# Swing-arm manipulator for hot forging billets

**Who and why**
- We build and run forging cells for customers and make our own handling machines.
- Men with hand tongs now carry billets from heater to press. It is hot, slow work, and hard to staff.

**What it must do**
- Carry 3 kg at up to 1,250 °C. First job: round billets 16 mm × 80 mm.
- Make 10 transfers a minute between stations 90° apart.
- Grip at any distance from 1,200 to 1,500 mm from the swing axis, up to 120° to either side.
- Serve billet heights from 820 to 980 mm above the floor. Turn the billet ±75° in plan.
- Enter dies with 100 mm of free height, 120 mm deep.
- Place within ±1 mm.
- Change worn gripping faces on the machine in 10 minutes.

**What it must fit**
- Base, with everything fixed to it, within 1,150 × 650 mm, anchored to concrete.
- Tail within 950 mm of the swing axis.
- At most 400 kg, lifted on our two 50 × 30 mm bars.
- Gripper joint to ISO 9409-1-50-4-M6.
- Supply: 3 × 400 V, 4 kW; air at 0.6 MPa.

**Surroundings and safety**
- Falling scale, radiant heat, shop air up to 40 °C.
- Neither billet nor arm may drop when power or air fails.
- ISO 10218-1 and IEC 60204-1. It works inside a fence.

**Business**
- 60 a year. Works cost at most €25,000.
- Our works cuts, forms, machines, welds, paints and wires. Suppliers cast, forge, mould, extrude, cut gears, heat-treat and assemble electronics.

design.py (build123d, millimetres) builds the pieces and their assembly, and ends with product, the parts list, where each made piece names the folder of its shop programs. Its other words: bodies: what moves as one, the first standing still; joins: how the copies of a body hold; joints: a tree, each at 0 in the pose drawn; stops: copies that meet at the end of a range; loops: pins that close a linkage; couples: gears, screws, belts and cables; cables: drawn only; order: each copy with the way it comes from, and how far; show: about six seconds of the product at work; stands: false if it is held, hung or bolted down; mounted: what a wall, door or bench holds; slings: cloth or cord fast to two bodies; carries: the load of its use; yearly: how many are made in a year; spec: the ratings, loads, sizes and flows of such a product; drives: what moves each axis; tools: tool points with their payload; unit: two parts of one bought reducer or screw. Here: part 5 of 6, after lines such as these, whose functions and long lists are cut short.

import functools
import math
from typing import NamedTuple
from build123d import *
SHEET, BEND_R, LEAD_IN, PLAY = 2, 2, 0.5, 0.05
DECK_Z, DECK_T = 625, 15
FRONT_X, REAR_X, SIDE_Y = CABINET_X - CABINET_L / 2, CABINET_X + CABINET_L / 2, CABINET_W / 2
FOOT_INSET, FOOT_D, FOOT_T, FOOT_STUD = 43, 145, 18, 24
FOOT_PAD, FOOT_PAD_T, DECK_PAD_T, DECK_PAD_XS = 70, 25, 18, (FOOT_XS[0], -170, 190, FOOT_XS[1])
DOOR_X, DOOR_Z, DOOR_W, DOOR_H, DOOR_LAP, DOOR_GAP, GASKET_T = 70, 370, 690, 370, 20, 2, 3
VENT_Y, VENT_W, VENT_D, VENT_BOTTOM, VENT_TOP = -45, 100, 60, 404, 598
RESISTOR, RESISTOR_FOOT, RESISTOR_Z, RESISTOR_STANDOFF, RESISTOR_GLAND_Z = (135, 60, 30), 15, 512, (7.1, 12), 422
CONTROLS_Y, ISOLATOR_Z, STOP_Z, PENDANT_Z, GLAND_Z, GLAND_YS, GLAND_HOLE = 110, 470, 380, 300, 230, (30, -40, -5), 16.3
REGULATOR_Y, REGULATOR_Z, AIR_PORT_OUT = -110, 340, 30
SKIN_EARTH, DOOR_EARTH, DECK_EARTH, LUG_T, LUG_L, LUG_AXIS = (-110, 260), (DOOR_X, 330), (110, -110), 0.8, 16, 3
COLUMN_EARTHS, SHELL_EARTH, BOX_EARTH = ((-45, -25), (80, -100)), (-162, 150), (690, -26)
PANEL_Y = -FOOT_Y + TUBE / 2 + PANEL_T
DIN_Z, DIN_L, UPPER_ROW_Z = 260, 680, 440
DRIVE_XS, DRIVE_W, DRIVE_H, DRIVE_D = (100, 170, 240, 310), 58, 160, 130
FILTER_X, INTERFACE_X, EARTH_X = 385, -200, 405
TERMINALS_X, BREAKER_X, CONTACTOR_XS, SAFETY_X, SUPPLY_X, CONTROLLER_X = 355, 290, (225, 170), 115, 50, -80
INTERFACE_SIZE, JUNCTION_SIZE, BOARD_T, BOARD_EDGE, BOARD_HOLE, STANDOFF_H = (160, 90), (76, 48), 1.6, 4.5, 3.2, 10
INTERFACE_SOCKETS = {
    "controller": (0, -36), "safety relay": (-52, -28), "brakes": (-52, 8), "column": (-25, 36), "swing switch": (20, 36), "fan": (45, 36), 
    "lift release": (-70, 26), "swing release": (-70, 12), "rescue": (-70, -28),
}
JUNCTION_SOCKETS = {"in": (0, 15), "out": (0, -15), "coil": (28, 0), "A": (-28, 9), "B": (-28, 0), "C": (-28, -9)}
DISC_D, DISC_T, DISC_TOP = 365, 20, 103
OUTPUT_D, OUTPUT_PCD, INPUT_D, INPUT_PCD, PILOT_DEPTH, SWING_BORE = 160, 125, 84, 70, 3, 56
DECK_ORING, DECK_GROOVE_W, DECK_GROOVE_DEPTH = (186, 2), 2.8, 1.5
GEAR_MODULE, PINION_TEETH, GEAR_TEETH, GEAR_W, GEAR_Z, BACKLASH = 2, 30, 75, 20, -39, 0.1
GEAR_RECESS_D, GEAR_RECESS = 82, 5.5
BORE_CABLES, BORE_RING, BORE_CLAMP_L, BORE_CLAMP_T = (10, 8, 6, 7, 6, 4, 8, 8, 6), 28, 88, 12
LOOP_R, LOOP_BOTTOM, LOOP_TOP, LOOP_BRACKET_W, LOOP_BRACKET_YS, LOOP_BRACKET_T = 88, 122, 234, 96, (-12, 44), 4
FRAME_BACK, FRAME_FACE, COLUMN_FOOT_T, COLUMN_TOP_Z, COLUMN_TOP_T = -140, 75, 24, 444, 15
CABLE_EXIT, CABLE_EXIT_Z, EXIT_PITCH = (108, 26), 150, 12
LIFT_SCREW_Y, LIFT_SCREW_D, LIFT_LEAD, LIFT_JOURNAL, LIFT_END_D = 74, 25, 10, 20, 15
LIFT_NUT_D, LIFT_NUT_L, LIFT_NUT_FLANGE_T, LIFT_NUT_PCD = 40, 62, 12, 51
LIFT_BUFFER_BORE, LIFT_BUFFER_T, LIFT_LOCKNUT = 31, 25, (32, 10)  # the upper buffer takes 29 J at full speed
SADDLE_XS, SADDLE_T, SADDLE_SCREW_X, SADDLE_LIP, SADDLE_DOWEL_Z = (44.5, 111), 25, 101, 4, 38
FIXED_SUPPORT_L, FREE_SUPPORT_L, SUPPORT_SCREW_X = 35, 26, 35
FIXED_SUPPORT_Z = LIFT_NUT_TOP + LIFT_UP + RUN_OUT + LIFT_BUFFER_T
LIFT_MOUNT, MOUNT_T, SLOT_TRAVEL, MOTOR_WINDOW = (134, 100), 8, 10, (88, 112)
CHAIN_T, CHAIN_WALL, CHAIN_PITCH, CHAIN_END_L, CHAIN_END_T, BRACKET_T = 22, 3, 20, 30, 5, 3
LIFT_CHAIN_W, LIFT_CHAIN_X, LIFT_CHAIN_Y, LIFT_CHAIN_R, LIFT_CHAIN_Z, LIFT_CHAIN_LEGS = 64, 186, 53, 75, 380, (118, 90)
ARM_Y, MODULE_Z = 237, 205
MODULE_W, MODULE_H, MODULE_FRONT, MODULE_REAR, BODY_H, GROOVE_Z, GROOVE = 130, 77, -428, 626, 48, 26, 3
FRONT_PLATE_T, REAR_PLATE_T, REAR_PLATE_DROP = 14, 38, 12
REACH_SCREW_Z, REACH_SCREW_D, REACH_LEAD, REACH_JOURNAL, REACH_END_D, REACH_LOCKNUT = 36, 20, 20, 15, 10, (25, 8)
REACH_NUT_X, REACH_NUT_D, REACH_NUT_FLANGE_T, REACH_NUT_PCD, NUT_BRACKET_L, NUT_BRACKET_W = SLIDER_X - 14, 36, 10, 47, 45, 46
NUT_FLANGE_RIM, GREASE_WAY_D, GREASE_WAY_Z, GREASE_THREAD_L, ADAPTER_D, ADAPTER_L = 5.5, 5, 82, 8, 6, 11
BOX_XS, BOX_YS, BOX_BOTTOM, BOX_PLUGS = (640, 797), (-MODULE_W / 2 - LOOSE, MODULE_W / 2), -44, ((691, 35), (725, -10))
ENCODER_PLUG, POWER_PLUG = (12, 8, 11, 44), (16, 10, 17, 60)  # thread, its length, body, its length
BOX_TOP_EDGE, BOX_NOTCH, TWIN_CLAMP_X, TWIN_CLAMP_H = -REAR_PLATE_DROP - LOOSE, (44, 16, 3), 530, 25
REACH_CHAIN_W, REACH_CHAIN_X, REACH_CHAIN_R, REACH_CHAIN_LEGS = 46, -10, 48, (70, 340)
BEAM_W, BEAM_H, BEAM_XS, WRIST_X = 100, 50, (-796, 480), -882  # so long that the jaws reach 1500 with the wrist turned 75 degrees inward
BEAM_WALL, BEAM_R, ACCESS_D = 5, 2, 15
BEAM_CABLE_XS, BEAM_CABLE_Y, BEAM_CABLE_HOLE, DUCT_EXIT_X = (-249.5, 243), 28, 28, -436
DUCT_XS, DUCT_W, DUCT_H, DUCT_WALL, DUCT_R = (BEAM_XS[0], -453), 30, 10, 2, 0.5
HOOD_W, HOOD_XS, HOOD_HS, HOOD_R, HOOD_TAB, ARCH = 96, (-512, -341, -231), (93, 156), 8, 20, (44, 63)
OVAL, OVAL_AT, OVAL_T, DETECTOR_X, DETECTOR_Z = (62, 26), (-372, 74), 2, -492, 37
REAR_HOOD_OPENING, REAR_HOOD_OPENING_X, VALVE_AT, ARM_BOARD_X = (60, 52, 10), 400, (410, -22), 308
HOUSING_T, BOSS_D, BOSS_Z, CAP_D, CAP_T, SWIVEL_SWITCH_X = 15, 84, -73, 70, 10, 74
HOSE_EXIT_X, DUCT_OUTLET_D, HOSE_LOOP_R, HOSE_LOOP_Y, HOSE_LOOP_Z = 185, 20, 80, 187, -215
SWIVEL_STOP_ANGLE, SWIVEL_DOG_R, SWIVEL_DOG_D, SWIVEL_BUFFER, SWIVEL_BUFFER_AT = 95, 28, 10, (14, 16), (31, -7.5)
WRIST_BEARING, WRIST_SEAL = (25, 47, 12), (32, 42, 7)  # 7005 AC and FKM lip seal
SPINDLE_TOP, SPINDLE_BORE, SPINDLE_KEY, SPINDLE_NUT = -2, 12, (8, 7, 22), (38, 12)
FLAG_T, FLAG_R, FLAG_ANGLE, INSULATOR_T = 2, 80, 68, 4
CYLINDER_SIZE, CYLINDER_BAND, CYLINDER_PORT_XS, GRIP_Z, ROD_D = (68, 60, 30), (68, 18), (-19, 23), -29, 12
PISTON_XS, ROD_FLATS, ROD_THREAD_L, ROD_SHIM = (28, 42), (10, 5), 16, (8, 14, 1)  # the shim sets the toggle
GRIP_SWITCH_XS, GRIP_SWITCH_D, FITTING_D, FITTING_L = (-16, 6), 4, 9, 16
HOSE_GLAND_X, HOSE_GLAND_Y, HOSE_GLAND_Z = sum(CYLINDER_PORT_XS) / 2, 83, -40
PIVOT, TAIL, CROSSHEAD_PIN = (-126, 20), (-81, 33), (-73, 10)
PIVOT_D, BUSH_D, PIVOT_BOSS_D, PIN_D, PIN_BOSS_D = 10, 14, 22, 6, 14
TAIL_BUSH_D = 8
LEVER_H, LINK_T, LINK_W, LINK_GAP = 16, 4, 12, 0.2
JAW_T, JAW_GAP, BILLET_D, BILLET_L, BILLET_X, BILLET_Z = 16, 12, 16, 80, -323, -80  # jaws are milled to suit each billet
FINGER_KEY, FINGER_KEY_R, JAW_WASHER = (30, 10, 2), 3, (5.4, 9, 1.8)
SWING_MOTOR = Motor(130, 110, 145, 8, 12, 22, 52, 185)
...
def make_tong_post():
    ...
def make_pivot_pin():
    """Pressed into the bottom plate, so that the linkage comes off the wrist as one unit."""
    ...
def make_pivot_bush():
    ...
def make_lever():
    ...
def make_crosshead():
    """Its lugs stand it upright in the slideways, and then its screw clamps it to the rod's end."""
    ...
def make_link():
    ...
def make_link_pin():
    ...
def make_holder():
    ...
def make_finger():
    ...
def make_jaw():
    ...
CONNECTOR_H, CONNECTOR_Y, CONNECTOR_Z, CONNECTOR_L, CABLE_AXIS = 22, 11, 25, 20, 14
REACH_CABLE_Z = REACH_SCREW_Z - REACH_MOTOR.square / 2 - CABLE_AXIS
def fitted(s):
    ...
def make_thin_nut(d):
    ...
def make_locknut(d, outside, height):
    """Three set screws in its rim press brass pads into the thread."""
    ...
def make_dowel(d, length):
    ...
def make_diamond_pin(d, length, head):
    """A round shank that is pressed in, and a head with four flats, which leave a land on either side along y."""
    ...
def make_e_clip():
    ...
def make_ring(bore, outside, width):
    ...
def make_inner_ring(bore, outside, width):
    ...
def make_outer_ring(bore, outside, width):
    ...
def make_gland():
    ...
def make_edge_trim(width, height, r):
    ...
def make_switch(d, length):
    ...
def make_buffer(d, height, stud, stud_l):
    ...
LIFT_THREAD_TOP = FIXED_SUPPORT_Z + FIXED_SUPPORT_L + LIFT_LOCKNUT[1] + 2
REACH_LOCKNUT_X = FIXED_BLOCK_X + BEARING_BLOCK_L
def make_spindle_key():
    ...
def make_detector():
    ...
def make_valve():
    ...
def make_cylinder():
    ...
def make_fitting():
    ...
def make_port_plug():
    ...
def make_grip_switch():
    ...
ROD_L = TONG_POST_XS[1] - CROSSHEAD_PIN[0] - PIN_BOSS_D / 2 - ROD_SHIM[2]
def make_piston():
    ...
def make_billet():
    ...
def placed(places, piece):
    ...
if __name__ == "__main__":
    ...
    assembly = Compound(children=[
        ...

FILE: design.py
        *placed(HOOD_SIDES, make_hood_side()),  # Hood side
        facing(BEAM, (OVAL_AT[0], -HOOD_W / 2, OVAL_AT[1]), NEAR) * make_oval_plate(),  # Oval plate-1
        DETECTOR_AT * make_detector(),  # Die detector-1
        REAR_HOOD_AT * make_rear_hood(),  # Rear hood-1
        REAR_HOOD_SIDES[0] * make_rear_hood_side(),  # Rear hood side-1
        REAR_HOOD_SIDES[1] * make_rear_hood_cable_side(),  # Rear hood cable side-1
        HOOD_TRIM_AT * make_edge_trim(*REAR_HOOD_OPENING),  # Hood trim-1
        VALVE * make_valve(),  # Valve-1
        WRIST * make_tip_plate(),  # Tip plate-1
        TIP_DOWELS[0] * make_dowel(*TIP_PIN[:2]),  # Tip dowel-1
        TIP_DIAMOND_AT * make_diamond_pin(*TIP_PIN),  # Tip diamond pin-1
        WRIST * make_stop_bar(),  # Stop bar-1
        *placed(SWIVEL_BUFFERS, make_buffer(*SWIVEL_BUFFER, 4, 8)),  # Swivel buffer
        WRIST * make_band(),  # Band-1
        WRIST * make_wrist_housing(),  # Wrist housing-1
        *placed(WRIST_BEARINGS, make_outer_ring(*WRIST_BEARING)),  # Wrist bearing outer
        *placed(WRIST_BEARINGS, make_inner_ring(*WRIST_BEARING)),  # Wrist bearing inner
        CAP_AT * make_bearing_cap(),  # Bearing cap-1
        CAP_AT * Pos(0, 0, -CAP_T) * make_ring(*WRIST_SEAL),  # Spindle seal-1
        SPINDLE * make_spindle(),  # Spindle-1
        WRIST_BEARINGS[1] * Pos(0, 0, WRIST_BEARING[2]) * make_spindle_spacer(),  # Spindle spacer-1
        facing(SPINDLE, (WRIST_BEARING[0] / 2 + KEYS[WRIST_BEARING[0]][1], 0, SPINDLE_KEY_Z), REARWARD) * make_spindle_key(),  # Spindle key-1
        SPINDLE * Pos(0, 0, SPINDLE_NUT_Z) * make_locknut(WRIST_BEARING[0], *SPINDLE_NUT),  # Spindle locknut-1
        SWIVEL_SWITCH * make_switch(8, 55),  # Swivel switch-1

        TONGS * Pos(0, 0, INSULATOR_T) * make_swivel_flag(),  # Swivel flag-1
        TONGS * make_insulator(),  # Insulator-1
        TOOL_DOWEL_AT * make_dowel(6, 18),  # Tool dowel-1
        TONGS * make_tong_top(),  # Tong top-1
        HOSE_BRACKET_AT * make_hose_bracket(),  # Hose bracket-1
        *placed(HOSE_GLANDS, make_gland()),  # Hose gland
        HOSE_GLANDS[1] * Pos(0, 0, -BRACKET_T) * Rot(180, 0, 0) * make_thin_nut(16),  # Hose gland nut-1
        TONGS * make_tong_post(),  # Tong post-1
        POST_DOWEL_AT * make_dowel(6, 16),  # Post dowel-1
        TONGS * make_tong_bottom(),  # Tong bottom-1
        CYLINDER_AT * make_cylinder(),  # Cylinder-1
        CYLINDER_AT * make_piston(),  # Piston-1
        *placed(FITTINGS, make_fitting()),  # Air fitting
        *placed(PORT_PLUGS, make_port_plug()),  # Port plug
        GRIP_SWITCH_AT * make_grip_switch(),  # Grip switch-1
        CROSSHEAD_AT * make_crosshead(),  # Crosshead-1
        ROD_SHIM_AT * make_ring(*ROD_SHIM),  # Rod shim-1
        *placed(PIVOT_PINS, make_pivot_pin()),  # Pivot pin
        *placed(LEVERS, make_lever()),  # Lever
        *placed([lever * Rot(a, 0, 0) * Pos(0, 0, LEVER_H / 2) for lever in LEVERS for a in (0, 180)], make_pivot_bush()),  # Pivot bush
        *placed(LINKS, make_link()),  # Link
        *placed([TONGS * Pos(TAIL[0], j * TAIL[1], GRIP_Z - LEVER_H / 2) for j in BOTH], make_ring(PIN_D, TAIL_BUSH_D, LEVER_H)),  # Tail bush
        *placed(PINS, make_link_pin()),  # Link pin
        *placed([pin * Pos(0, 0, -2 * LINK_REACH - 0.73) * Rot(0, 0, 180) for pin in PINS], make_e_clip()),  # Pin clip
        *placed(HOLDERS, make_holder()),  # Holder
        *placed(FINGERS, make_finger()),  # Finger
        *placed(JAWS, make_jaw()),  # Jaw
        *placed([seat * Pos(0, 0, -JAW_WASHER[2]) for seat in JAW_SCREWS.seats], make_ring(*JAW_WASHER)),  # Jaw washer
        facing(TONGS, (BILLET_X, 0, BILLET_Z), REARWARD) * make_billet(),  # Billet-1

        *fitted(DECK_SCREWS),  # Deck screw
        *fitted(DOOR_SCREWS),  # Door screw

        *fitted(FILTER_SCREWS),  # Filter screw
        *fitted(VENT_SCREWS),  # Vent hood screw
        *fitted(TIE_SCREWS),  # Tie bracket screw
        *fitted(PANEL_SCREWS),  # Plate screw
        *fitted(DIN_SCREWS),  # Mounting rail screw
        *fitted(DEVICE_SCREWS),  # Device screw
        *fitted(REGULATOR_SCREWS),  # Regulator screw
        *fitted(EARTH_SCREWS),  # Earth screw
        *fitted(RESISTOR_SCREWS),  # Resistor screw
        *fitted(ISOLATOR_SCREWS),  # Isolator screw
        *fitted(SOCKET_SCREWS),  # Socket screw
        *fitted(INTERFACE_SCREWS),  # Interface board screw
        *fitted(LOOP_CLAMP_SCREWS),  # Loop clamp screw
        *fitted(REDUCER_SCREWS),  # Reducer screw
        *fitted(GEAR_SCREWS),  # Centre gear screw
        *fitted(CASE_SCREWS),  # Gear case screw
        *fitted(SWING_MOTOR_SCREWS),  # Swing motor screw
        *fitted(PINION_SCREWS),  # Pinion set screw
        *fitted(LINER_SCREWS),  # Liner screw
        *fitted(STOP_SCREWS),  # Swing stop screw
        *fitted(DRUM_SCREWS),  # Drum screw
        *fitted(DISC_SCREWS),  # Disc screw
        *fitted(DOG_SCREWS),  # Dog screw
        *fitted(FOOT_SCREWS),  # Column screw
        *fitted(COLUMN_EARTH_SCREWS),  # Column earth screw
        *fitted(BORE_CLAMP_SCREWS),  # Bore clamp screw
        *fitted(TOP_SCREWS),  # Top plate screw
        *fitted(LIFT_RAIL_SCREWS),  # Lift rail screw
        *fitted(FIXED_SUPPORT_SCREWS),  # Fixed support screw
        *fitted(FREE_SUPPORT_SCREWS),  # Free support screw
        *fitted(FALL_BLOCK_SCREWS),  # Fall block screw
        *fitted(LIFT_MOTOR_SCREWS),  # Lift motor screw
        *fitted(LIFT_MOUNT_SCREWS),  # Lift mount screw
        *fitted(SCREW_PULLEY_SCREWS),  # Screw pulley set screw
        *fitted(MOTOR_PULLEY_SCREWS),  # Motor pulley set screw
        *fitted(SHELL_SCREWS),  # Shell screw
        *fitted(TOP_PANEL_SCREWS),  # Top panel screw
        *fitted(BACK_PANEL_SCREWS),  # Back panel screw
        *fitted(GUARD_SCREWS),  # Fan guard screw
        *fitted(COLUMN_BOARD_SCREWS),  # Column board screw
        *fitted(ANCHOR_SCREWS),  # Chain anchor screw
        *fitted(LIFT_CHAIN_SCREWS),  # Lift chain screw
        *fitted(LIFT_BLOCK_SCREWS),  # Lift block screw
        *fitted(LIFT_NUT_SCREWS),  # Lift nut screw
        *fitted(SADDLE_SCREWS),  # Saddle screw
        *fitted(NUT_HOUSING_SCREWS),  # Nut housing screw
        *fitted(GUSSET_SCREWS),  # Gusset screw
        *fitted(LIFT_DRIVER_SCREWS),  # Lift driver screw
        *fitted(LIFT_END_SCREWS),  # Lift chain end screw
        *fitted(MODULE_SCREWS),  # Module screw
        *fitted(REACH_RAIL_SCREWS),  # Reach rail screw
        *fitted(FIXED_BLOCK_SCREWS),  # Fixed block screw
        *fitted(FREE_BLOCK_SCREWS),  # Free block screw
        *fitted(RETAINER_SCREWS),  # Retainer screw
        *fitted(FRONT_PLATE_SCREWS),  # Front plate screw
        *fitted(REAR_PLATE_SCREWS),  # Rear plate screw
        *fitted(REACH_MOTOR_SCREWS),  # Reach motor screw
        *fitted(COUPLING_SCREW_SCREWS),  # Coupling set screw
        *fitted(COUPLING_MOTOR_SCREWS),  # Coupling motor set screw
        *fitted(BOX_SCREWS),  # Box screw
        *fitted(BOX_LID_SCREWS),  # Box lid screw
        *fitted(TRAY_SCREWS),  # Tray screw
        *fitted(REACH_CHAIN_SCREWS),  # Reach chain screw
        *fitted(ROLLER_FOOT_SCREWS),  # Roller foot screw
        *fitted(ROLLER_HEEL_SCREWS),  # Roller heel screw
        *fitted(TWIN_CLAMP_SCREWS),  # Twin clamp screw
        *fitted(ROLLER_POST_SCREWS),  # Roller post screw
        *fitted(REACH_BLOCK_SCREWS),  # Reach block screw
        *fitted(REACH_NUT_SCREWS),  # Reach nut screw
        *fitted(NUT_BRACKET_SCREWS),  # Nut bracket screw
        *fitted(BEAM_SCREWS),  # Beam screw
        *fitted(REACH_DRIVER_SCREWS),  # Reach driver screw
        *fitted(REACH_END_SCREWS),  # Reach chain end screw
        *fitted(GEARBOX_SCREWS),  # Gearbox screw
        *fitted(WRIST_MOTOR_SCREWS),  # Wrist motor screw
        *fitted(WRIST_MOUNT_SCREWS),  # Wrist mount screw
        *fitted(SMALL_PULLEY_SCREWS),  # Small pulley set screw
        *fitted(BELT_COVER_SCREWS),  # Belt cover screw
        *fitted(JACK_BAR_SCREWS),  # Jack bar screw
        *fitted(JACK_SCREWS),  # Jack screw
        *fitted(DUCT_FRONT_SCREWS),  # Duct front screw
        *fitted(DUCT_REAR_SCREWS),  # Duct rear screw
        *fitted(HOOD_SCREWS),  # Hood screw
        *fitted(REAR_HOOD_SCREWS),  # Rear hood screw
        *fitted(DETECTOR_SCREWS),  # Detector screw
        *fitted(VALVE_SCREWS),  # Valve screw
        *fitted(ARM_BOARD_SCREWS),  # Arm board screw
        *fitted(TIP_SCREWS),  # Tip plate screw
        *fitted(BAND_SCREWS),  # Band screw
        *fitted(HOUSING_SCREWS),  # Wrist housing screw
        *fitted(STOP_BAR_SCREWS),  # Stop bar screw
        *fitted(CAP_SCREWS),  # Bearing cap screw
        *fitted(SWIVEL_DOG),  # Swivel dog
        *fitted(TOOL_SCREWS),  # Tool screw
        *fitted(TONG_SCREWS),  # Tong screw
        *fitted(PIVOT_SCREWS),  # Pivot screw
        *fitted(POST_SCREWS),  # Post screw
        *fitted(CYLINDER_SCREWS),  # Cylinder screw
        *fitted(HOSE_BRACKET_SCREWS),  # Hose bracket screw
        *fitted(CROSSHEAD_SCREWS),  # Crosshead screw
        *fitted(HOLDER_SCREWS),  # Holder screw
        *fitted(FINGER_SCREWS),  # Finger screw
        *fitted(JAW_SCREWS),  # Jaw screw
    ])

# ---------------------------------------------------------------- the product

TURQUOISE, BLACK, BRIGHT, STEEL, GREY_STEEL = "#6fb3ae paint", "black paint", "aluminium", "zinc steel", "#8c8a82 steel"
S235, DC01, ALU, C45, CRMO, STAINLESS = "mild steel S235", "steel DC01", "aluminium 6061-T6", "steel C45", "alloy steel 42CrMo4", "stainless steel 304"

MADE = [
    (S235, TURQUOISE, "Floor, Foot pad, Post, Long rail, Cross rail, Lifting tube, Deck pad, Loop bracket"),
    (DC01, TURQUOISE, "Front skin, Rear skin, Vent hood, Vent lid, Door, Drum flange, Drum wall, Drum rim, Column wrap, Column front, Column rear, Top ledge, Back ledge, Top panel, Back panel"),
    (DC01, TURQUOISE, "Fan cover, Fan cover side, Box shell, Box floor, Box lid, Tray, Hood, Hood side, Rear hood, Rear hood side, Rear hood cable side, Chain anchor, Lift driver, Reach driver"),
    (DC01, BLACK, "Tie bracket"),
    (DC01, STEEL, "Swivel flag, Belt cover, Hose bracket"),
    ("galvanised steel DX51D", STEEL, "Electrical plate"),
    (S235, BLACK, "Deck"),
    (S235, "#465654 paint", "Disc"),
    (S235, "#7d8683 paint", "Column foot, Rail plate, Rib, Column top, Shelf, Gusset"),
    (S235, STEEL, "Swing stop, Swing dog, Fall block, Lift mount, Retainer, Jack bar, Stop bar"),
    (ALU, BRIGHT, "Gear case, Saddle, Nut housing, Carriage plate, Fixed block, Free block, Nut bracket, Slider, Front plate, Rear plate, Roller foot, Roller post, Wrist mount, Tip plate, Wrist housing, Bearing cap"),
    (ALU, TURQUOISE, "Band"),
    ("aluminium 6063-T6", BRIGHT, "Reach body, Beam, Duct"),
    ("aluminium 5052-H32", BRIGHT, "Oval plate"),
    (CRMO, "blackened steel", "Centre gear, Pinion, Spindle, Spindle spacer, Pivot pin, Link pin"),
    (C45, "#b8b2aa steel", "Tong top, Tong post, Tong bottom, Lever, Link"),
    (STAINLESS, GREY_STEEL, "Holder, Finger"),
    ("stainless steel 420", GREY_STEEL, "Jaw"),
    ("phosphor bronze", "bronze", "Pivot bush, Crosshead"),
    ("acetal (POM)", "white plastic", "Bore liner"),
    ("phenolic laminate", "#20201e plastic", "Insulator"),
    ("FR4", "green", "Interface board, Junction board"),
]


def bought(what, grams, material="steel", finish="steel", threads=()):
    return {"bought": what, "grams": grams, "material": material, "finish": finish, "threads": list(threads)}


def diamond_pin(pin, grams):
    return bought(f"diamond locating pin {pin.d} x {pin.length}, head {pin.head} long, press-fit shank, hardened and ground", grams)


def thread(male, d, pitch, start, end):
    return {"male": male, "d": d, "pitch": pitch, "from": list(start), "to": list(end)}


def axial(male, d, pitch, z0, z1):
    return [thread(male, d, pitch, (0, 0, z0), (0, 0, z1))]


def sockets(at, s, grip, past=2):
    """The tapped holes of a bought part that these screws go into, after passing through the grip."""
    return [thread(False, s.d, PITCH[s.d], (p * Pos(0, 0, -grip)).position, (p * Pos(0, 0, -s.length - past)).position) for p in within(at, s.seats)]


def electrical(what, grams, finish="#d8d8d2 plastic", threads=()):
    return bought(what, grams, "PC-ABS V0", finish, threads)


SWING_SERVO = "AC servo motor 1 kW 4.8 N m 400 V, 3000 rpm at most, 130 frame, with shaft seal, brake and 17-bit multi-turn absolute encoder"
LIFT_SERVO = "AC servo motor 750 W 2.4 N m 400 V, 80 frame, with spring-applied brake of 3.2 N m and 17-bit multi-turn absolute encoder"
REACH_SERVO = "AC servo motor 750 W 2.4 N m 400 V, 80 frame, with 17-bit multi-turn absolute encoder"
WRIST_SERVO = "AC servo motor 200 W 0.64 N m 400 V, 60 frame, with 17-bit multi-turn absolute encoder"
REDUCER, GEARBOX = "hollow cycloidal reducer 32.54:1, 490 N m, with main bearings and seals", "planetary gearbox 25:1, 60 frame, 40 N m, with output bearings for 1500 N"
LIFT_SET, REACH_SET = "ball screw 25 x 10 with flanged nut and finished ends", "ball screw 20 x 20 with flanged nut and finished ends"
LIFT_SLIDE, REACH_SLIDE = "linear guide size 25, rail 430 with two blocks", "linear guide size 20, rail 850 with two blocks"
BK20, BF20 = "fixed support bearing unit BK20, paired angular-contact", "floating support bearing unit BF20, deep-groove"
AC7202, AC7005 = "angular-contact ball bearing 7202, 15 x 35 x 11", "angular-contact ball bearing 7005, 25 x 47 x 12"
AIR_CYLINDER, CAM_ROLLER = "flat air cylinder, 32 equivalent bore, 20 stroke, female rod thread M8, magnet, hot-duty seals", "stud track roller bearing KRE 26, with eccentric collar, M10 x 1"
LONG_CHAIN, SHORT_CHAIN = [f"cable chain {size}, with snap-open bars; end brackets with tie combs and brass M4 inserts" for size in ("22 x 46, R48", "22 x 64, R75")]
FOLDED = "folded bellows of coated glass cloth, with self-adhesive hook-and-loop end frames"
PROXIMITY = "inductive proximity switch {}, 24 V, same range on steel and aluminium"
DRIVE = "servo drive 400 V {}, with 24 V logic supply, DC-link terminals, safe torque off, dynamic brake and cable clamps"
BUFFER = "polyurethane buffer {}, 92 Shore A"
LOCKNUT = "precision locknut {}, locked by three brass-padded set screws"
INLET_SET = "filter fan 255, 24 V 11 W, 138 m3/h with its outlet filter, IP54, with mat, clip-off grille and M4 inserts"
OUTLET_SET, GUARD_SET = "outlet filter 255, IP54, with mat, clip-off grille and M4 inserts", "fan filter guard 120, with mat"

BOUGHT = {
    "Lower bellows": bought(FOLDED + ", lift, lower, 9 pleats 20 deep, 24 closed", 70, "fabric", "black fabric"),
    "Upper bellows": bought(FOLDED + ", lift, upper, 9 pleats 20 deep, 24 closed", 70, "fabric", "black fabric"),
    "Front bellows": bought(FOLDED + ", reach, front, 40 pleats 12 deep, 90 closed", 160, "fabric", "#857870 fabric"),
    "Rear bellows": bought(FOLDED + ", reach, rear, 40 pleats 12 deep, 90 closed", 160, "fabric", "#857870 fabric"),
    "Levelling foot": bought("levelling foot 145, M24 x 85, with anchor holes", 3400, finish="chrome", threads=axial(True, 24, 3, 60, 145)),
    "Foot nut": {"bought": "ISO4035 M24"},
    "Mounting rail": bought("top-hat rail 35 x 7.5", 230, finish=STEEL),
    "Terminal block": electrical("terminal block group 4 mm2 with six earth terminals, rail clip", 200),
    "Breaker": electrical("circuit breaker 3-pole C10 400 V, rail clip", 350),
    "Contactor": electrical("contactor 3-pole 18 A, coil 24 V, rail clip", 450),
    "Safety relay": electrical("configurable two-channel safety relay 24 V, with delayed outputs, rail clip", 300, "#e6c21f plastic"),
    "Power supply": electrical("power supply 400 V to 24 V 10 A, rail clip", 900),
    "Controller": electrical("four-axis motion controller 24 V 15 W, rail clip", 700, "#3a3d42 plastic"),
    "Wrist drive": electrical(DRIVE.format("200 W, 3 A peak"), 900, "#3a3d42 plastic"),
    "Axis drive": electrical(DRIVE.format("750 W, 8 A peak"), 1400, "#3a3d42 plastic"),
    "Swing drive": electrical(DRIVE.format("1 kW, 10 A peak, with brake chopper"), 1600, "#3a3d42 plastic"),
    "Mains filter": bought("three-phase mains filter 400 V 16 A", 900, "aluminium", BRIGHT),
    "Braking resistor": bought("braking resistor 100 ohm 200 W, IP65, with thermal cut-out", 450, "aluminium", BRIGHT),
    "Resistor standoff": {"bought": "STANDOFF M4x12"},
    "Resistor gland": {"bought": "GLAND M16"},
    "Resistor gland nut": {"bought": "ISO4035 M16x1.5"},
    "Filter regulator": bought("air filter regulator G1/4 with lockable dump valve, gauge and pressure switch", 560, "aluminium", BRIGHT),
    "Standoff": bought("hexagon standoff M3 x 10, male and female", 2, "brass", "brass", axial(True, 3, 0.5, -STANDOFF_H, -STANDOFF_H - 5) + axial(False, 3, 0.5, 0, -7)),
    "Column fan": bought("fan 120 x 25, 24 V 5 W", 170, "PBT-GF30", "black plastic"),
    "Fan guard": bought(GUARD_SET, 65, "ABS", "#6e625e plastic"),
    "Guard mat": bought(GUARD_SET, 3, "felt", "#6e625e fabric"),
    "Filter fan": bought(INLET_SET, 1400, "ABS V0", "grey plastic", sockets(INLET_AT, FILTER_SCREWS.first(4), SHEET, 1)),
    "Inlet mat": bought(INLET_SET, 15, "felt", "white fabric"),
    "Inlet grille": bought(INLET_SET, 200, "ABS V0", "grey plastic"),
    "Outlet filter": bought(OUTLET_SET, 280, "ABS V0", "grey plastic", sockets(INLET_AT, FILTER_SCREWS.first(4), SHEET, 1)),
    "Outlet mat": bought(OUTLET_SET, 15, "felt", "white fabric"),
    "Outlet grille": bought(OUTLET_SET, 200, "ABS V0", "grey plastic"),
    "Door gasket": bought("self-adhesive closed-cell foam gasket 688 x 368 x 3, die-cut", 20, "foam", "black rubber"),
    "Isolator": electrical("main isolator 3-pole 400 V 25 A", 220, threads=sockets(ISOLATOR_AT, ISOLATOR_SCREWS, 6 + SHEET)),
    "Isolator handle": electrical("lockable isolator handle 64", 45, "#c0281e plastic"),
    "Stop button": electrical("emergency stop mushroom head 40, M22", 35, "#c0281e plastic", axial(True, 22, 1.5, 0, -16)),
    "Stop contacts": electrical("emergency stop contact block 2 NC 24 V", 45, "black plastic", axial(False, 22, 1.5, -SHEET, -18)),
    "Release button": electrical("brake release push button M22, hold to run, with a guard collar", 20, "#e6c21f plastic", axial(True, 22, 1.5, 0, -16)),
    "Release contacts": electrical("push button contact block 2 NO 24 V 2 A", 45, "black plastic", axial(False, 22, 1.5, -SHEET, -18)),
    "Rescue socket": bought("panel socket M12 with cap, 4 A, for an outside 24 V to the brake release", 15, "zinc", "chrome", axial(True, 12, 1, 0, -ENCODER_PLUG[1])),
    "Pendant socket": bought("circular socket, 19 poles, for a teach pendant with stop, enabling switch, mode key and reset", 45, "zinc", "chrome"),
    "Line socket": bought("circular socket, 19 poles, for the press's signals, the fence gate and the desk's stop and reset", 45, "zinc", "chrome"),
    "Cable grommet": bought("split cable entry 108 x 26, for seven cables with their plugs on", 22, "TPE", "black rubber"),
    "Cable bushing": bought("slit rubber grommet for a 28 hole", 2, "rubber NBR", "black rubber"),
    "Blanking plug": bought("blind rubber grommet for an 18 hole", 1, "rubber NBR", "black rubber"),
    "Hood trim": bought("clip-on edge trim for 2 mm sheet, 160 long", 4, "TPE", "black rubber"),
    "Bore clamp": bought("split cable clamp with a slit rubber insert, for nine cables", 25, "PA6", "black plastic"),
    "Twin clamp": bought("split twin cable clamp, 8 and 6", 15, "PP", "black plastic"),
    "Beam plug": bought("ribbed push-in end cap for tube 100 x 50", 20, "HDPE", "black plastic"),
    "Door nut": {"bought": "CLINCH M5"},
    "Socket nut": {"bought": "CLINCH M3"},
    "Regulator nut": {"bought": "CLINCH M4"},
    "Vent nut": {"bought": "CLINCH M4"},
    "Shell nut": {"bought": "CLINCH M4"},
    "Box nut": {"bought": "CLINCH M4"},
    "Duct nut": {"bought": "CLINCH M4"},
    "Rivet nut": {**bought("knurled flush rivet nut M6, as set", 3, finish=STEEL, threads=axial(False, 6, 1, -5, -13)), "set": True},
    "Guard nut": {"bought": "ISO10511 M4"},
    "Earth stud": {"bought": "STUD M4x10"},
    "Earth lug": bought("crimp ring terminal M4, 2.5 mm2, serrated", 1, "copper", STEEL),
    "Earth nut": {"bought": "ISO10511 M4"},
    "Roller nut": {"bought": "ISO4035 M10x1"},
    "Grease nipple": bought("grease nipple DIN 71412 A, M6", 3, finish=STEEL, threads=axial(True, 6, 1, 0, -6)),
    "Angled nipple": bought("grease nipple DIN 71412 C, 90 degrees, M6", 7, finish=STEEL, threads=axial(True, 6, 1, 0, -6)),
    "Gland": {"bought": "GLAND M16"},
    "Gland nut": {"bought": "ISO4035 M16x1.5"},
    "Fine nut": {"bought": "ISO4035 M12x1"},
    "Switch nut": {"bought": "ISO4035 M8x1"},
    "Reducer O-ring": {"bought": f"ORING {DECK_ORING[0]}x{DECK_ORING[1]}"},
    "Reducer case": bought(REDUCER, 6000),
    "Reducer output": bought(REDUCER, 7500, threads=sockets(COLUMN * Pos(0, 0, -DISC_TOP), DISC_SCREWS, DISC_T - PILOT_DEPTH - 10.5)),
    "Reducer input": bought(REDUCER, 1500, threads=sockets(DECK, GEAR_SCREWS, GEAR_W - PILOT_DEPTH - GEAR_RECESS)),
    "Case dowel": {"bought": "ISO2338 6x22"},
    "Column dowel": {"bought": "ISO2338 8x24"},
    "Stop dowel": {"bought": "ISO2338 10x30"},
    "Saddle dowel": {"bought": "ISO2338 8x24"},
    "Shelf dowel": {"bought": "ISO2338 5x20"},
    "Module dowel": {"bought": "ISO2338 6x18"},
    "Block dowel": {"bought": "ISO2338 5x12"},
    "Beam dowel": {"bought": "ISO2338 8x16"},
    "Tip dowel": {"bought": "ISO2338 5x12"},
    "Case diamond pin": diamond_pin(CASE_PIN, 4),
    "Column diamond pin": diamond_pin(COLUMN_PIN, 7),
    "Saddle diamond pin": diamond_pin(SADDLE_PIN, 7),
    "Shelf diamond pin": diamond_pin(SHELF_PIN, 2.5),
    "Module diamond pin": diamond_pin(MODULE_PIN, 3),
    "Block diamond pin": diamond_pin(BLOCK_PIN, 1.5),
    "Beam diamond pin": diamond_pin(BEAM_PIN, 5),
    "Tip diamond pin": diamond_pin(TIP_PIN, 1.5),
    "Swing motor": bought(SWING_SERVO, 6200, "aluminium", BLACK),
    "Swing rotor": bought(SWING_SERVO, 2000),
    "Lift motor": bought(LIFT_SERVO, 2400, "aluminium", BLACK),
    "Lift rotor": bought(LIFT_SERVO, 800),
    "Reach motor": bought(REACH_SERVO, 1800, "aluminium", BLACK),
    "Reach rotor": bought(REACH_SERVO, 600),
    "Wrist motor": bought(WRIST_SERVO, 700, "aluminium", BLACK),
    "Wrist rotor": bought(WRIST_SERVO, 180),
    "Swing buffer": bought(BUFFER.format("60 x 50, M10"), 200, "TPU", "#d9a521 plastic", axial(True, 10, 1.5, 0, -12)),
    "Reach buffer": bought(BUFFER.format("20 x 25, M6"), 14, "TPU", "#d9a521 plastic", axial(True, 6, 1, 0, -10)),
    "Lift buffer": bought(BUFFER.format("ring 40 x 31 x 25, self-adhesive"), 15, "TPU", "#d9a521 plastic"),
    "Fall buffer": bought(BUFFER.format("ring 54 x 31 x 38, self-adhesive"), 70, "TPU", "#d9a521 plastic"),
    "Swivel buffer": bought(BUFFER.format("14 x 16, M4"), 4, "TPU", "#d9a521 plastic", axial(True, 4, 0.7, 0, -8)),
    "Swing switch": bought(PROXIMITY.format("M12 x 60, 4 mm"), 30, "brass", "chrome", axial(True, 12, 1, 0, -60)),
    "Limit switch": bought(PROXIMITY.format("M8 x 40, 2 mm"), 10, "brass", "chrome", axial(True, 8, 1, 0, -40)),
    "Swivel switch": bought(PROXIMITY.format("M8 x 55, 2 mm"), 14, "brass", "#4c9a4c plastic", axial(True, 8, 1, 0, -55)),
    "Lift rail": bought(LIFT_SLIDE, 1380),
    "Lift block": bought(LIFT_SLIDE, 510, threads=sockets(LIFT_BLOCKS[0], LIFT_BLOCK_SCREWS.first(4), SADDLE_T - 6.5, 1.5)),
    "Reach rail": bought(REACH_SLIDE, 1880),
    "Reach block": bought(REACH_SLIDE, 300, threads=sockets(REACH_BLOCKS[0], REACH_BLOCK_SCREWS.first(4), 19.5, 2.5)),
    "Lift screw": bought(LIFT_SET, 1600, threads=axial(True, LIFT_JOURNAL, 1, LIFT_THREAD_TOP, FIXED_SUPPORT_Z + FIXED_SUPPORT_L - 2)),
    "Lift nut": bought(LIFT_SET, 440, threads=[thread(False, 6, 1, *[(LIFT_NUT_PCD / 2 + NUT_FLANGE_RIM - depth, 0, LIFT_NUT_FLANGE_T / 2) for depth in (0, 7)])]),
    "Reach screw": bought(REACH_SET, 2200, threads=axial(True, REACH_JOURNAL, 1, REACH_LOCKNUT_X + 12, REACH_LOCKNUT_X - 2)),
    "Reach nut": bought(REACH_SET, 380, threads=[thread(False, 6, 1, *[(REACH_NUT_PCD / 2 + NUT_FLANGE_RIM - depth, 0, REACH_NUT_FLANGE_T / 2) for depth in (0, 7)])]),
    "Grease adapter": bought("plug-in grease adapter M6 for a 6 bore, with its O-ring", 2, "brass", "brass", axial(True, 6, 1, 0, -5.5)),
    "Fixed support": bought(BK20, 850, finish="blackened steel"),
    "Fixed support race": bought(BK20, 200),
    "Free support": bought(BF20, 650, finish="blackened steel"),
    "Free support race": bought(BF20, 130),
    "Lift locknut": bought(LOCKNUT.format("M20 x 1, 32 x 10"), 35, threads=axial(False, LIFT_JOURNAL, 1, 0, LIFT_LOCKNUT[1])),
    "Reach locknut": bought(LOCKNUT.format("M15 x 1, 25 x 8"), 18, threads=axial(False, REACH_JOURNAL, 1, 0, REACH_LOCKNUT[1])),

    "Spindle locknut": bought(LOCKNUT.format("M25 x 1.5, 38 x 12"), 56, threads=axial(False, WRIST_BEARING[0], 1.5, 0, SPINDLE_NUT[1])),
    "Screw pulley": bought("timing pulley HTD 5M-15, 30 teeth, bore 15 with keyway", 85, "aluminium", BRIGHT, sockets(LIFT_PULLEYS[0], SCREW_PULLEY_SCREWS, -2.5, -0.3)),
    "Motor pulley": bought("timing pulley HTD 5M-15, 30 teeth, bore 19 with keyway", 80, "aluminium", BRIGHT, sockets(LIFT_PULLEYS[1], MOTOR_PULLEY_SCREWS, 0, -0.3)),
    "Small pulley": bought("timing pulley AT5-25, 24 teeth, bore 16 with keyway", 75, "aluminium", BRIGHT, sockets(SMALL_PULLEY_AT, SMALL_PULLEY_SCREWS, 0, -0.3)),
    "Large pulley": bought("timing pulley AT5-25, 48 teeth, one flange, bore 25 with keyway 8, tapped M10", 280, "aluminium", BRIGHT, sockets(LARGE_PULLEY_AT, SWIVEL_DOG, 0)),
    "Lift belt": bought("timing belt HTD 425-5M-15", 22, "rubber CR", "black rubber"),
    "Wrist belt": bought("high-power timing belt 25 AT5 / 1350, with steel cords", 115, "TPU", "black rubber"),
    "Lift chain": bought(SHORT_CHAIN, 190, "PA6-GF30", "black plastic", sockets(LIFT_CHAIN_AT, LIFT_CHAIN_SCREWS, BRACKET_T, 0)),
    "Lift chain end": bought(SHORT_CHAIN, 20, "PA6-GF30", "black plastic", sockets(LIFT_CHAIN_END_AT, LIFT_END_SCREWS, BRACKET_T, -0.2)),
    "Reach chain": bought(LONG_CHAIN, 180, "PA6-GF30", "black plastic", sockets(REACH_CHAIN_AT, REACH_CHAIN_SCREWS, SHEET, 1)),
    "Reach chain end": bought(LONG_CHAIN, 16, "PA6-GF30", "black plastic", sockets(REACH_CHAIN_END_AT, REACH_END_SCREWS, BRACKET_T, -0.2)),
    "Fixed bearing outer": bought(AC7202, 33),
    "Fixed bearing inner": bought(AC7202, 15),
    "Free bearing outer": {"bought": "BEARING 6002"},
    "Free bearing inner": {"bought": "BEARING 6002"},
    "Circlip": {**bought("circlip DIN 471 15 x 1", 0.7, "spring steel", "blackened steel"), "flexible": True},
    "Wrist bearing outer": bought(AC7005, 55),
    "Wrist bearing inner": bought(AC7005, 28),
    "Spindle seal": bought("rotary lip seal 32 x 42 x 7, FKM", 8, "rubber FKM", "black rubber"),
    "Spindle key": bought("parallel key DIN 6885 A 8 x 7 x 22", 9),
    "Coupling": bought("backlash-free jaw coupling 44 x 55, bores 10 and 19 with keyways", 190, "aluminium", BRIGHT, sockets(COUPLING_AT, COUPLING_SCREW_SCREWS, -3.5, -0.3) + sockets(COUPLING_AT, COUPLING_MOTOR_SCREWS, -2, -0.3)),
    "Encoder plug": bought("screened encoder connector M12, 8 poles: panel socket and cable plug", 30, "zinc", "chrome", axial(True, 12, 1, 0, -ENCODER_PLUG[1])),
    "Power plug": bought("screened motor connector M16, 3 poles and earth, 630 V 14 A: panel socket and cable plug", 60, "zinc", "chrome", axial(True, 16, 1.5, 0, -POWER_PLUG[1])),
    "Roller stud": bought(CAM_ROLLER, 32, threads=axial(True, 10, 1, -11, -23)),
    "Roller": bought(CAM_ROLLER, 33),
    "Wear strip": bought("self-adhesive hardened stainless strip 20 x 1, 660 long", 104, "stainless spring steel 301", "steel"),
    "Gearbox case": bought(GEARBOX, 700, "aluminium", BRIGHT, sockets(GEARBOX_AT, GEARBOX_SCREWS, MOUNT_T - 5.2) + sockets(GEARBOX_AT, WRIST_MOTOR_SCREWS, WRIST_MOTOR.flange)),
    "Gearbox output": bought(GEARBOX, 380),
    "Gearbox input": bought(GEARBOX, 80),
    "Die detector": bought("laser distance switch 24 V, range 2 m", 160, "aluminium", BLACK, sockets(DETECTOR_AT, DETECTOR_SCREWS, SHEET)),
    "Valve": bought("5/2 bistable solenoid valve, two coils 24 V 2 W, with pilot check valves, bleed buttons and silencers", 210, "aluminium", BRIGHT),
    "Cylinder": bought(AIR_CYLINDER, 310, "aluminium", BRIGHT, sockets(CYLINDER_AT, CYLINDER_SCREWS, 7.5) + [thread(False, 5, 0.8, p.position, (p * Pos(0, 0, -6)).position) for p in within(CYLINDER_AT, PORT_PLUGS + FITTINGS)]),
    "Air fitting": bought("straight push-in fitting M5 for tube 4, all metal, with FKM seal", 4, "brass", "chrome", axial(True, 5, 0.8, 0, -4)),
    "Port plug": bought("blanking screw M5, with FKM seal", 1, finish="blackened steel", threads=axial(True, 5, 0.8, 0, -4)),
    "Jaw washer": bought("wedge-lock washer pair M5, 5.4 x 9 x 1.8", 0.6, "stainless steel 316"),
    "Piston": bought(AIR_CYLINDER, 90, threads=[thread(False, 8, 1.25, (-ROD_L, 0, 0), (ROD_THREAD_L - ROD_L, 0, 0))]),
    "Rod shim": bought("shim ring DIN 988, 8 x 14 x 1", 0.8),
    "Tail bush": bought("plain bush ISO 4379, 6 x 8 x 16, bronze", 3, "phosphor bronze", "bronze"),
    "Hose gland": {"bought": "GLAND M16"},
    "Hose gland nut": {"bought": "ISO4035 M16x1.5"},
    "Grip switch": electrical("clamp-in cylinder switch 24 V, 4 mm slot, on over 4 mm of stroke, for 130 C", 3, "black plastic"),
    "Tool dowel": {"bought": "ISO2338 6x18"},
    "Pin clip": {"bought": "DIN6799 5"},
    "Post dowel": {"bought": "ISO2338 6x16"},
    "Billet": {**bought(f"forging billet {BILLET_D} x {BILLET_L}", 126, finish="#a5a592 steel"), "prop": True},
}
THREADS = {
    "Foot pad": axial(False, FOOT_STUD, PITCH[FOOT_STUD], 0, FOOT_PAD_T),
    "Deck": [thread(False, 12, 1, *[(SWING_SWITCH_AT.position.X, SWING_SWITCH_AT.position.Y, z) for z in (0, -DECK_T)])],
    "Beam": [thread(False, 16, 1.5, *[(WRIST_X + HOSE_EXIT_X, 0, z - BEAM_H) for z in (0, BEAM_WALL)])],
}


def each(*names):
    """Copies: "Rib" is Rib-1, and "Rib 2" is Rib-1 and Rib-2."""
    found = []
    for name in (n for text in names for n in text.split(", ")):
        piece, _, count = name.rpartition(" ")
        found += [f"{piece}-{k + 1}" for k in range(int(count))] if count.isdigit() else [name if name[-1].isdigit() else f"{name}-1"]
    return found


def copies(s):
    return each(f"{s.name} {len(s.seats)}")


def body(name, *pieces):
    return each(*pieces) + [copy for s in FASTENERS if s.body == name for copy in copies(s)]


def finger_body(k):
    pieces = each(f"Lever-{k + 1}, Holder-{k + 1}, Finger-{k + 1}, Jaw-{k + 1}, Pivot bush-{2 * k + 1}, Pivot bush-{2 * k + 2}, Tail bush-{k + 1}")
    pieces += each(f"Jaw washer-{2 * k + 1}, Jaw washer-{2 * k + 2}")
    return pieces + [copy for s in (HOLDER_SCREWS, FINGER_SCREWS, JAW_SCREWS) for copy in copies(s)[2 * k : 2 * k + 2]]


def link_body(k):
    return [f"{piece}-{2 * k + n}" for piece in ("Link", "Link pin", "Pin clip") for n in (1, 2)]


def point(frame, *p):
    return [round(v, 4) for v in (frame * Pos(*p)).position]


def way(frame, direction):
    return [round(v, 6) for v in (frame * Pos(*direction)).position - frame.position]


def joint(name, kind, on, moves, frame, direction=UP, limits=None):
    return {"name": name, "type": kind, "on": on, "moves": moves, "at": point(frame, 0, 0, 0), "axis": way(frame, direction), **({"range": limits} if limits else {})}


def joined(kind, first, others):
    return [[a, b, kind] for a in each(first) for b in each(others)]


def paired(kind, first, second):
    return [[a, b, kind] for a, b in zip(each(first), each(second))]


def put(pieces, frame=None, direction=UP, travel=100):
    names = [pieces] if pieces[0] == "@" else each(pieces)
    return {"put": names, "from": way(frame, direction), "travel": travel} if frame else {"put": names}


def thread_in(pieces, frame, *moves):
    """A way in of several straight moves, told from the piece's place outward."""
    return {"put": [pieces] if pieces[0] == "@" else each(pieces), "path": [way(frame, move) for move in moves]}


def drive_in(*sets, only=slice(None)):
    """A step for each set of screws, and for each way that they point."""
    steps = []
    for s in sets:
        ways = {}
        for copy, place in list(zip(copies(s), s.seats))[only]:
            ways.setdefault(tuple(way(place, UP)), []).append(copy)
        steps += [{"put": names, "from": list(out), "travel": s.length + 2} for out, names in ways.items()]
    return steps


def group(name, *steps):
    return {"group": name, "steps": list(steps)}


def cable(d, finish, *legs):
    """A cable along straight runs with round corners. A leg is a body, a frame and corners (x, y, z), or (x, y, z, radius)."""
    corners = [(on, (frame * Pos(*c[:3])).position, c[3] if len(c) > 3 else 3.1 * d) for on, frame, points in legs for c in points]
    runs = [(b[1] - a[1]).normalized() for a, b in zip(corners, corners[1:])]
    through = []
    for (on, at, r), before, after in zip(corners, [runs[0], *runs], [*runs, runs[-1]]):
        back = r * math.tan(math.radians(before.get_angle(after)) / 2)
        for spot, run in ((at - before * back, before), (at + after * back, after)):
            if not through or (spot - Vector(through[-1][1])).length > 0.5:
                through.append([on, [round(v, 2) for v in spot], [round(v, 4) for v in run]])
    return {"d": d, "finish": finish, "through": through}


MAINS, POWER, ENCODER, SIGNAL, AIR, EARTH, SLEEVE = "black rubber", "#e07820 plastic", "#2f8f46 plastic", "grey plastic", "#2c66c9 plastic", "#b5c722 plastic", "#e4e1da fabric"
DIN_TOP, DIN_BOTTOM, DRIVE_BOTTOM, DRIVE_TOP, DRIVE_FACE = DIN_Z + 40, DIN_Z - 40, UPPER_ROW_Z - DRIVE_H / 2, UPPER_ROW_Z + DRIVE_H / 2, PANEL_Y + DRIVE_D
EXIT_Y, RISER_Y, REACH_RUN_Z = LIFT_CHAIN_Y - LIFT_CHAIN_R, LIFT_CHAIN_Y + LIFT_CHAIN_R, SHEET + CHAIN_T / 2


def wire(d, finish, out, start, run_z, end):
    """A wire on the electrical plate, from a terminal (x, z) along a duct's height to another."""
    corners = [start, end] if start[0] == end[0] else [start, (start[0], run_z), (end[0], run_z), end]
    return cable(d, finish, ("base", WORLD, [(x, PANEL_Y + out, z) for x, z in corners]))


def from_rear_wall(d, start, drop_x, run_z, out, end_x):
    """From a socket or button down to the floor, and round the swing's loop to a device on the rail."""
    (_, y, z), run_y = start, PANEL_Y + out
    return in_cabinet(d, SIGNAL, start, (drop_x, y, z), (drop_x, y, run_z), (drop_x, run_y, run_z), (end_x, run_y, run_z), (end_x, run_y, DIN_BOTTOM))


def in_cabinet(d, finish, *points):
    return cable(d, finish, ("base", WORLD, points))


def from_interface(socket, y):
    start = point(INTERFACE_AT, *INTERFACE_SOCKETS[socket], BOARD_T)
    return [start, (start[0], y, start[2])]


def from_resistor(k, x):
    """Out of its lower end, and through a gland into the cabinet."""
    y, out = RESISTOR_GLANDS[k].position.Y, RESISTOR_AT.position.X + RESISTOR[2] / 2 + 3
    return [(out, y, RESISTOR_Z - RESISTOR[0] / 2), (out, y, RESISTOR_GLAND_Z), (x, y, RESISTOR_GLAND_Z)]


def to_release(socket, d, end, run_y):
    """From the interface board, over the drives, to the rear wall."""
    start, (_, y, z) = from_interface(socket, run_y), end
    return in_cabinet(d, SIGNAL, *start, (start[1][0], run_y, 582), (432, run_y, 582), (432, y, 582), (432, y, z), end)


def earth_terminal(out, z, side=1):
    """The first run of a wire from the earth terminals, to a height."""
    return [(TERMINALS_X + 18 * side, PANEL_Y + out, height) for height in (DIN_TOP if z > DIN_Z else DIN_BOTTOM, z)]


def to_lug(lug, lead):
    return [point(lug, x, 0, LUG_AXIS) for x in (LUG_L + lead, LUG_L - 4)]


def up_the_bore(lane, start, top):
    """From the cabinet down through the fixed clamp, round the hanging loop, and up the swing bore to a height in the column."""
    x, y = BORE_LANES[lane]
    far, bottom, r = 2 * LOOP_R - x, LOOP_BOTTOM + x, LOOP_R - x
    return [("base", WORLD, [*start, (far, y, start[-1][2]), (far, y, bottom, r), (x, y, bottom, r), (x, y, LOOP_TOP)]), ("column", COLUMN, [(x, y, 0), (x, y, top)])]


def from_drive(k, lane, z):
    x, y = 2 * LOOP_R - BORE_LANES[lane][0], BORE_LANES[lane][1]
    return [(x, DRIVE_FACE, z)] if abs(x - DRIVE_XS[k]) < DRIVE_W / 2 else [(DRIVE_XS[k], DRIVE_FACE, z), (DRIVE_XS[k], y, z)]


def exit_z(lane):
    return CABLE_EXIT_Z + EXIT_PITCH * (3 - lane)


def lift_lane(lane):
    return LIFT_CHAIN_X + 8 * (lane - 3)


def through_lift_chain(lane, bottom):
    x, top = lift_lane(lane), LIFT_CHAIN_Z + LIFT_CHAIN_R
    return [("column", COLUMN, [(70, EXIT_Y, exit_z(lane)), (x, EXIT_Y, exit_z(lane)), (x, EXIT_Y, top, LIFT_CHAIN_R), (x, RISER_Y, top, LIFT_CHAIN_R)]), ("carriage", COLUMN, [(x, RISER_Y, MODULE_Z + bottom)])]


def through_reach_chain(lane, riser_x, z):
    x, y, bend, upper = lift_lane(lane), REACH_CHAIN_Y + 9 * (lane - 1.5), REACH_CHAIN_X - REACH_CHAIN_R, REACH_RUN_Z + 2 * REACH_CHAIN_R
    return [*through_lift_chain(lane, -45), ("carriage", MODULE, [(x, y, -45), (x, y, REACH_RUN_Z), (bend, y, REACH_RUN_Z, REACH_CHAIN_R), (bend, y, upper, REACH_CHAIN_R)]), ("beam", MODULE, [(riser_x, y, upper)]), ("beam", BEAM, [(riser_x, y, z)])]


def to_motor(on, motor, stator_at, j, end, lead):
    """The last run into a motor's plug, from its shaft's end (1) or its tail (-1)."""
    x, z = motor.square / 2 + CABLE_AXIS, CONNECTOR_Z - motor.length + end * CONNECTOR_L / 2
    return on, stator_at, [(x, j * CONNECTOR_Y, z + end * lead), (x, j * CONNECTOR_Y, z)]

def motor_cables(j, finish, swing_d, lanes, heights):
    """The power (-1) or encoder (1) cable of each of the four motors; lanes and heights are those of wrist, reach and lift."""
    k, beam_y, riser_x, z, floor = (j + 1) // 2, BEAM_CABLE_Y + 4 * j, REAR_HOOD_OPENING_X - 13 + 5 * j, 30 + 5 * j, BEAM_WALL - BEAM_H + 3.5
    wrist, reach, lift = [up_the_bore(lane, from_drive(n, lane, height), top) for n, (lane, height, top) in enumerate(zip(lanes, heights, (exit_z(k), exit_z(4 + k), 250)))]
    swing = to_motor("base", SWING_MOTOR, SWING_MOTOR_AT, j, -1, 72 + 12 * j)
    (front, rear), swing_y, swing_z, (corner_x, _, corner_z) = BEAM_CABLE_XS, 95 + 8 * j, 380 - 8 * j, point(SWING_MOTOR_AT, *swing[2][0])
    (plug_x, plug_z), plug_y, y, run_z, turn_x = BOX_PLUGS[1 - k], BOX_YS[0] - SHEET - (POWER_PLUG, ENCODER_PLUG)[k][3], j * CONNECTOR_Y, -36 - 6 * j, MODULE_REAR - 26 + 10 * j
    to_box = [(lift_lane(4 + k), y, run_z), (440, y, run_z), *[(TWIN_CLAMP_X + x, y, REACH_CABLE_Z) for x in (-40, 30)], (turn_x, y, REACH_CABLE_Z), (turn_x, plug_y - 26, REACH_CABLE_Z), (plug_x, plug_y - 26, plug_z), (plug_x, plug_y, plug_z)]
    in_beam = [(riser_x, beam_y, z), (rear, beam_y, z), (rear, beam_y, floor), (front, beam_y, floor), (front, beam_y, 25)]
    return [
        cable(swing_d, finish, ("base", WORLD, [(DRIVE_XS[3], DRIVE_FACE, swing_z), (DRIVE_XS[3], swing_y, swing_z), (corner_x, swing_y, corner_z)]), swing),
        cable(BORE_CABLES[lanes[2]], finish, *lift, to_motor("column", LIFT_MOTOR, LIFT_MOTOR_AT * Rot(0, 0, -90), -j, -1, 74)),
        cable(BORE_CABLES[lanes[1]], finish, *reach, *through_lift_chain(4 + k, run_z), ("carriage", MODULE, to_box)),
        cable(BORE_CABLES[lanes[0]], finish, *wrist, *through_reach_chain(k, riser_x, z), ("beam", BEAM, in_beam), to_motor("beam", WRIST_MOTOR, WRIST_MOTOR_AT, -j, 1, 25)),
    ]


def on_board(on, at, socket, height):
    return on, at, [(*JUNCTION_SOCKETS[socket], BOARD_T + z) for z in (0, height)]


def to_board(on, at, socket, height):
    return on, at, [(*JUNCTION_SOCKETS[socket], BOARD_T + z) for z in (height, 0)]


def over_board(height):
    """A height over the column's junction board, from one over the disc."""
    return height - COLUMN_FOOT_T - STANDOFF_H - BOARD_T


def past_the_drive(k, rear_z, duct_y=None):
    """The k-th of the five thin lines: from the rear hood along the beam's floor, up behind the belt, past the gearbox, and down into the duct."""
    (front, rear), y, z, floor = BEAM_CABLE_XS, 4.3 * (k - 2) - BEAM_CABLE_Y, 20 + 5 * k, BEAM_WALL - BEAM_H + 2
    onward = [(DETECTOR_X + 40, -38, z)] if duct_y is None else [(-350, -38, z), (DUCT_EXIT_X, duct_y, z), (DUCT_EXIT_X, duct_y, DUCT_RUN_Z)]
    return "beam", BEAM, [(rear, y, rear_z), (rear, y, floor), (front, y, floor), (front, y, z), (-285, -38, z), *onward]


def round_the_loop(side, up):
    """From gland to gland, so far off the bundle's middle."""
    hanging_x, gland_x, far_y, bottom = HOSE_EXIT_X + side, HOSE_GLAND_X - side, HOSE_LOOP_Y + side, HOSE_LOOP_Z + up
    hanging = [(HOSE_EXIT_X - up, side, -BEAM_H), (hanging_x, up, bottom, HOSE_LOOP_R - up), (hanging_x, far_y, bottom, HOSE_LOOP_R + side)]
    return [("beam", WRIST, hanging), ("tongs", TONGS, [(gland_x, far_y, HOSE_GLAND_Z + up, HOSE_LOOP_R + side), (gland_x, HOSE_GLAND_Y, HOSE_GLAND_Z + up)])]


def to_the_tongs(duct_y, side, up):
    """Along the duct, down between the belt's strands, and round the loop."""
    return [("beam", WRIST, [(HOSE_EXIT_X + 50, duct_y, DUCT_RUN_Z), (HOSE_EXIT_X - up, side, DUCT_RUN_Z)]), *round_the_loop(side, up)]


def tong_hose(j):
    port_x, port_y, side = CYLINDER_PORT_XS[j < 0], VALVE_AT[1] - 6 + 4 * j, 2.1 * j
    in_beam = past_the_drive(j + 1, 20, 6 * j)
    from_valve = [(VALVE_AT[0] - 31, port_y, 20), (VALVE_AT[0] - 45, port_y, 20), (345, *in_beam[2][0][1:])]
    to_port = [(HOSE_GLAND_X - side, HOSE_FORK_Y, HOSE_GLAND_Z), (port_x, HOSE_FORK_Y - 5, GRIP_Z), (port_x, CYLINDER_BAND[0] / 2 + 4, GRIP_Z)]
    return cable(4, AIR, ("beam", BEAM, from_valve), in_beam, *to_the_tongs(6 * j, side, 0), ("tongs", TONGS, to_port))


DUCT_RUN_Z, GRIP_LEAD_X, AIR_X, SOCKET_BACK = DUCT_WALL - BEAM_WALL - DUCT_H + 2, GRIP_SWITCH_XS[0] - 8, REAR_X + AIR_PORT_OUT, REAR_X - 22
HOSE_FORK_Y = HOSE_GLAND_Y - 18
MOTOR_PLUG_X, MOTOR_PLUG_BOTTOM = MODULE_REAR + REAR_PLATE_T + REACH_MOTOR.length - CONNECTOR_Z, REACH_SCREW_Z - REACH_MOTOR.square / 2 - CONNECTOR_H
(ENCODER_PLUG_X, ENCODER_PLUG_Z), (POWER_PLUG_X, POWER_PLUG_Z) = BOX_PLUGS
CABLES = [
    # Mains, DC link and earth
    in_cabinet(10, MAINS, (REAR_X + 25, GLAND_YS[0], GLAND_Z), (400, GLAND_YS[0], GLAND_Z), (400, CONTROLS_Y - 15, ISOLATOR_Z - 15), (REAR_X - 62, CONTROLS_Y - 15, ISOLATOR_Z - 15)),
    in_cabinet(8, MAINS, (REAR_X - 62, CONTROLS_Y + 15, ISOLATOR_Z + 15), (375, CONTROLS_Y + 15, ISOLATOR_Z + 15), (375, CONTROLS_Y + 15, 335), (TERMINALS_X, PANEL_Y + 62, 335), (TERMINALS_X, PANEL_Y + 62, DIN_TOP)),
    wire(8, MAINS, 45, (TERMINALS_X, DIN_BOTTOM), 192, (BREAKER_X, DIN_BOTTOM)),
    wire(8, MAINS, 30, (BREAKER_X + 12, DIN_TOP), 330, (FILTER_X + 12, DRIVE_BOTTOM)),
    wire(8, MAINS, 46, (FILTER_X - 12, DRIVE_BOTTOM), 330, (CONTACTOR_XS[0], DIN_TOP)),
    wire(8, MAINS, 45, (CONTACTOR_XS[0], DIN_BOTTOM), 192, (CONTACTOR_XS[1], DIN_BOTTOM)),
    *[wire(8, MAINS, out, (CONTACTOR_XS[1] + 12 * i, DIN_TOP), 330, (x, DRIVE_BOTTOM)) for x, i, out in zip(DRIVE_XS, (-1, 0, 1, 1), (78, 78, 78, 62))],
    wire(8, MAINS, 16, (BREAKER_X - 12, DIN_TOP), 326, (SUPPLY_X + 12, DIN_TOP)),
    in_cabinet(6, MAINS, *from_resistor(0, 428), (428, VENT_Y - 16, 560), (428, PANEL_Y + 20, 560), (DRIVE_XS[3] + 18, PANEL_Y + 20, 560), (DRIVE_XS[3] + 18, PANEL_Y + 20, DRIVE_TOP)),
    *[wire(8, MAINS, 75, (a + 8, DRIVE_TOP), 548, (b - 8, DRIVE_TOP)) for a, b in zip(DRIVE_XS, DRIVE_XS[1:])],
    in_cabinet(4, EARTH, (REAR_X - 10, GLAND_YS[0], GLAND_Z), (460, GLAND_YS[0], GLAND_Z), (425, -100, 190), *earth_terminal(45, 190)[::-1]),
    in_cabinet(4, EARTH, *earth_terminal(15, 170), *to_lug(PLATE_LUG, 29)),
    in_cabinet(4, EARTH, *earth_terminal(30, 180), *to_lug(SKIN_LUG, 64)),
    in_cabinet(4, EARTH, *earth_terminal(60, 200), (340, 130, 200), (DOOR_X, 130, 200), *to_lug(DOOR_LUG, 64)),
    in_cabinet(4, EARTH, *earth_terminal(20, 314), (395, -20, 314), (395, -20, DECK_Z - DECK_T - LUG_AXIS), *to_lug(DECK_LUG, 80)),
    cable(4, EARTH, *up_the_bore(5, [*earth_terminal(20, 314, -1), (TERMINALS_X - 18, 0, 314)], COLUMN_FOOT_T + 37), ("column", COLUMN_LUGS[0], [(0, 0, 37), (45, 0, 37), (45, 0, LUG_AXIS), (LUG_L - 4, 0, LUG_AXIS)])),
    cable(4, EARTH, ("column", WORLD, [*to_lug(COLUMN_LUGS[1], 30)[::-1], *to_lug(SHELL_LUG, 40)])),
    cable(3, EARTH, ("carriage", WORLD, to_lug(BOX_LUG, MOTOR_PLUG_X - BOX_EARTH[0] - LUG_L)[::-1]), ("carriage", MODULE, [(MOTOR_PLUG_X, 35, -37), (MOTOR_PLUG_X, -CONNECTOR_Y, -37), (MOTOR_PLUG_X, -CONNECTOR_Y, MOTOR_PLUG_BOTTOM)])),
    # 24 V and the drives' bus
    wire(4, SIGNAL, 45, (SUPPLY_X - 12, DIN_BOTTOM), 200, (CONTROLLER_X + 50, DIN_BOTTOM)),
    wire(4, SIGNAL, 45, (SUPPLY_X + 12, DIN_BOTTOM), 200, (SAFETY_X - 10, DIN_BOTTOM)),
    wire(4, SIGNAL, 58, (SUPPLY_X, DIN_TOP), 340, (DRIVE_XS[0] - 12, DRIVE_BOTTOM)),
    *[wire(4, SIGNAL, 118, (a + 10, DRIVE_TOP), 540, (b - 10, DRIVE_TOP)) for a, b in zip(DRIVE_XS, DRIVE_XS[1:])],
    wire(5, ENCODER, 68, (CONTROLLER_X + 50, DIN_TOP), 330, (DRIVE_XS[0] - 12, DRIVE_BOTTOM)),
    *[wire(5, ENCODER, 100, (a + 10, DRIVE_TOP), 542, (b - 10, DRIVE_TOP)) for a, b in zip(DRIVE_XS, DRIVE_XS[1:])],
    from_rear_wall(7, (SOCKET_BACK, CONTROLS_Y + 6, PENDANT_Z - 4), 446, 150, 65, CONTROLLER_X),
    from_rear_wall(7, (SOCKET_BACK, CONTROLS_Y + 6, GLAND_Z - 4), 462, 150, 50, CONTROLLER_X + 25),
    # Into the safety relay: stop button, pendant, gate and desk, the resistor's cut-out
    from_rear_wall(5, (REAR_X - 48, CONTROLS_Y, STOP_Z), 430, 170, 95, SAFETY_X),
    from_rear_wall(5, (SOCKET_BACK, CONTROLS_Y - 6, PENDANT_Z + 4), 440, 160, 105, SAFETY_X - 10),
    from_rear_wall(5, (SOCKET_BACK, CONTROLS_Y - 6, GLAND_Z + 4), 452, 170, 85, SAFETY_X + 10),
    in_cabinet(4, SIGNAL, *from_resistor(1, 440), (440, VENT_Y + 16, 344), (SAFETY_X + 15, PANEL_Y + 136, 344), (SAFETY_X + 15, PANEL_Y + 84, 344), (SAFETY_X + 15, PANEL_Y + 84, DIN_TOP)),
    # Out of it: controller, each drive's safe torque off, contactors, interface board
    wire(4, SIGNAL, 72, (SAFETY_X - 10, DIN_BOTTOM), 200, (CONTROLLER_X + 62, DIN_BOTTOM)),
    *[wire(5, SIGNAL, out, (SAFETY_X + dx, DIN_TOP), 330, (x, DRIVE_BOTTOM)) for x, dx, out in zip(DRIVE_XS, (-15, 10, 10, 10), (92, 92, 99, 106))],
    *[wire(4, SIGNAL, 25 + 40 * k, (SAFETY_X + 10, DIN_BOTTOM), 200, (x - 12, DIN_BOTTOM)) for k, x in enumerate(CONTACTOR_XS)],
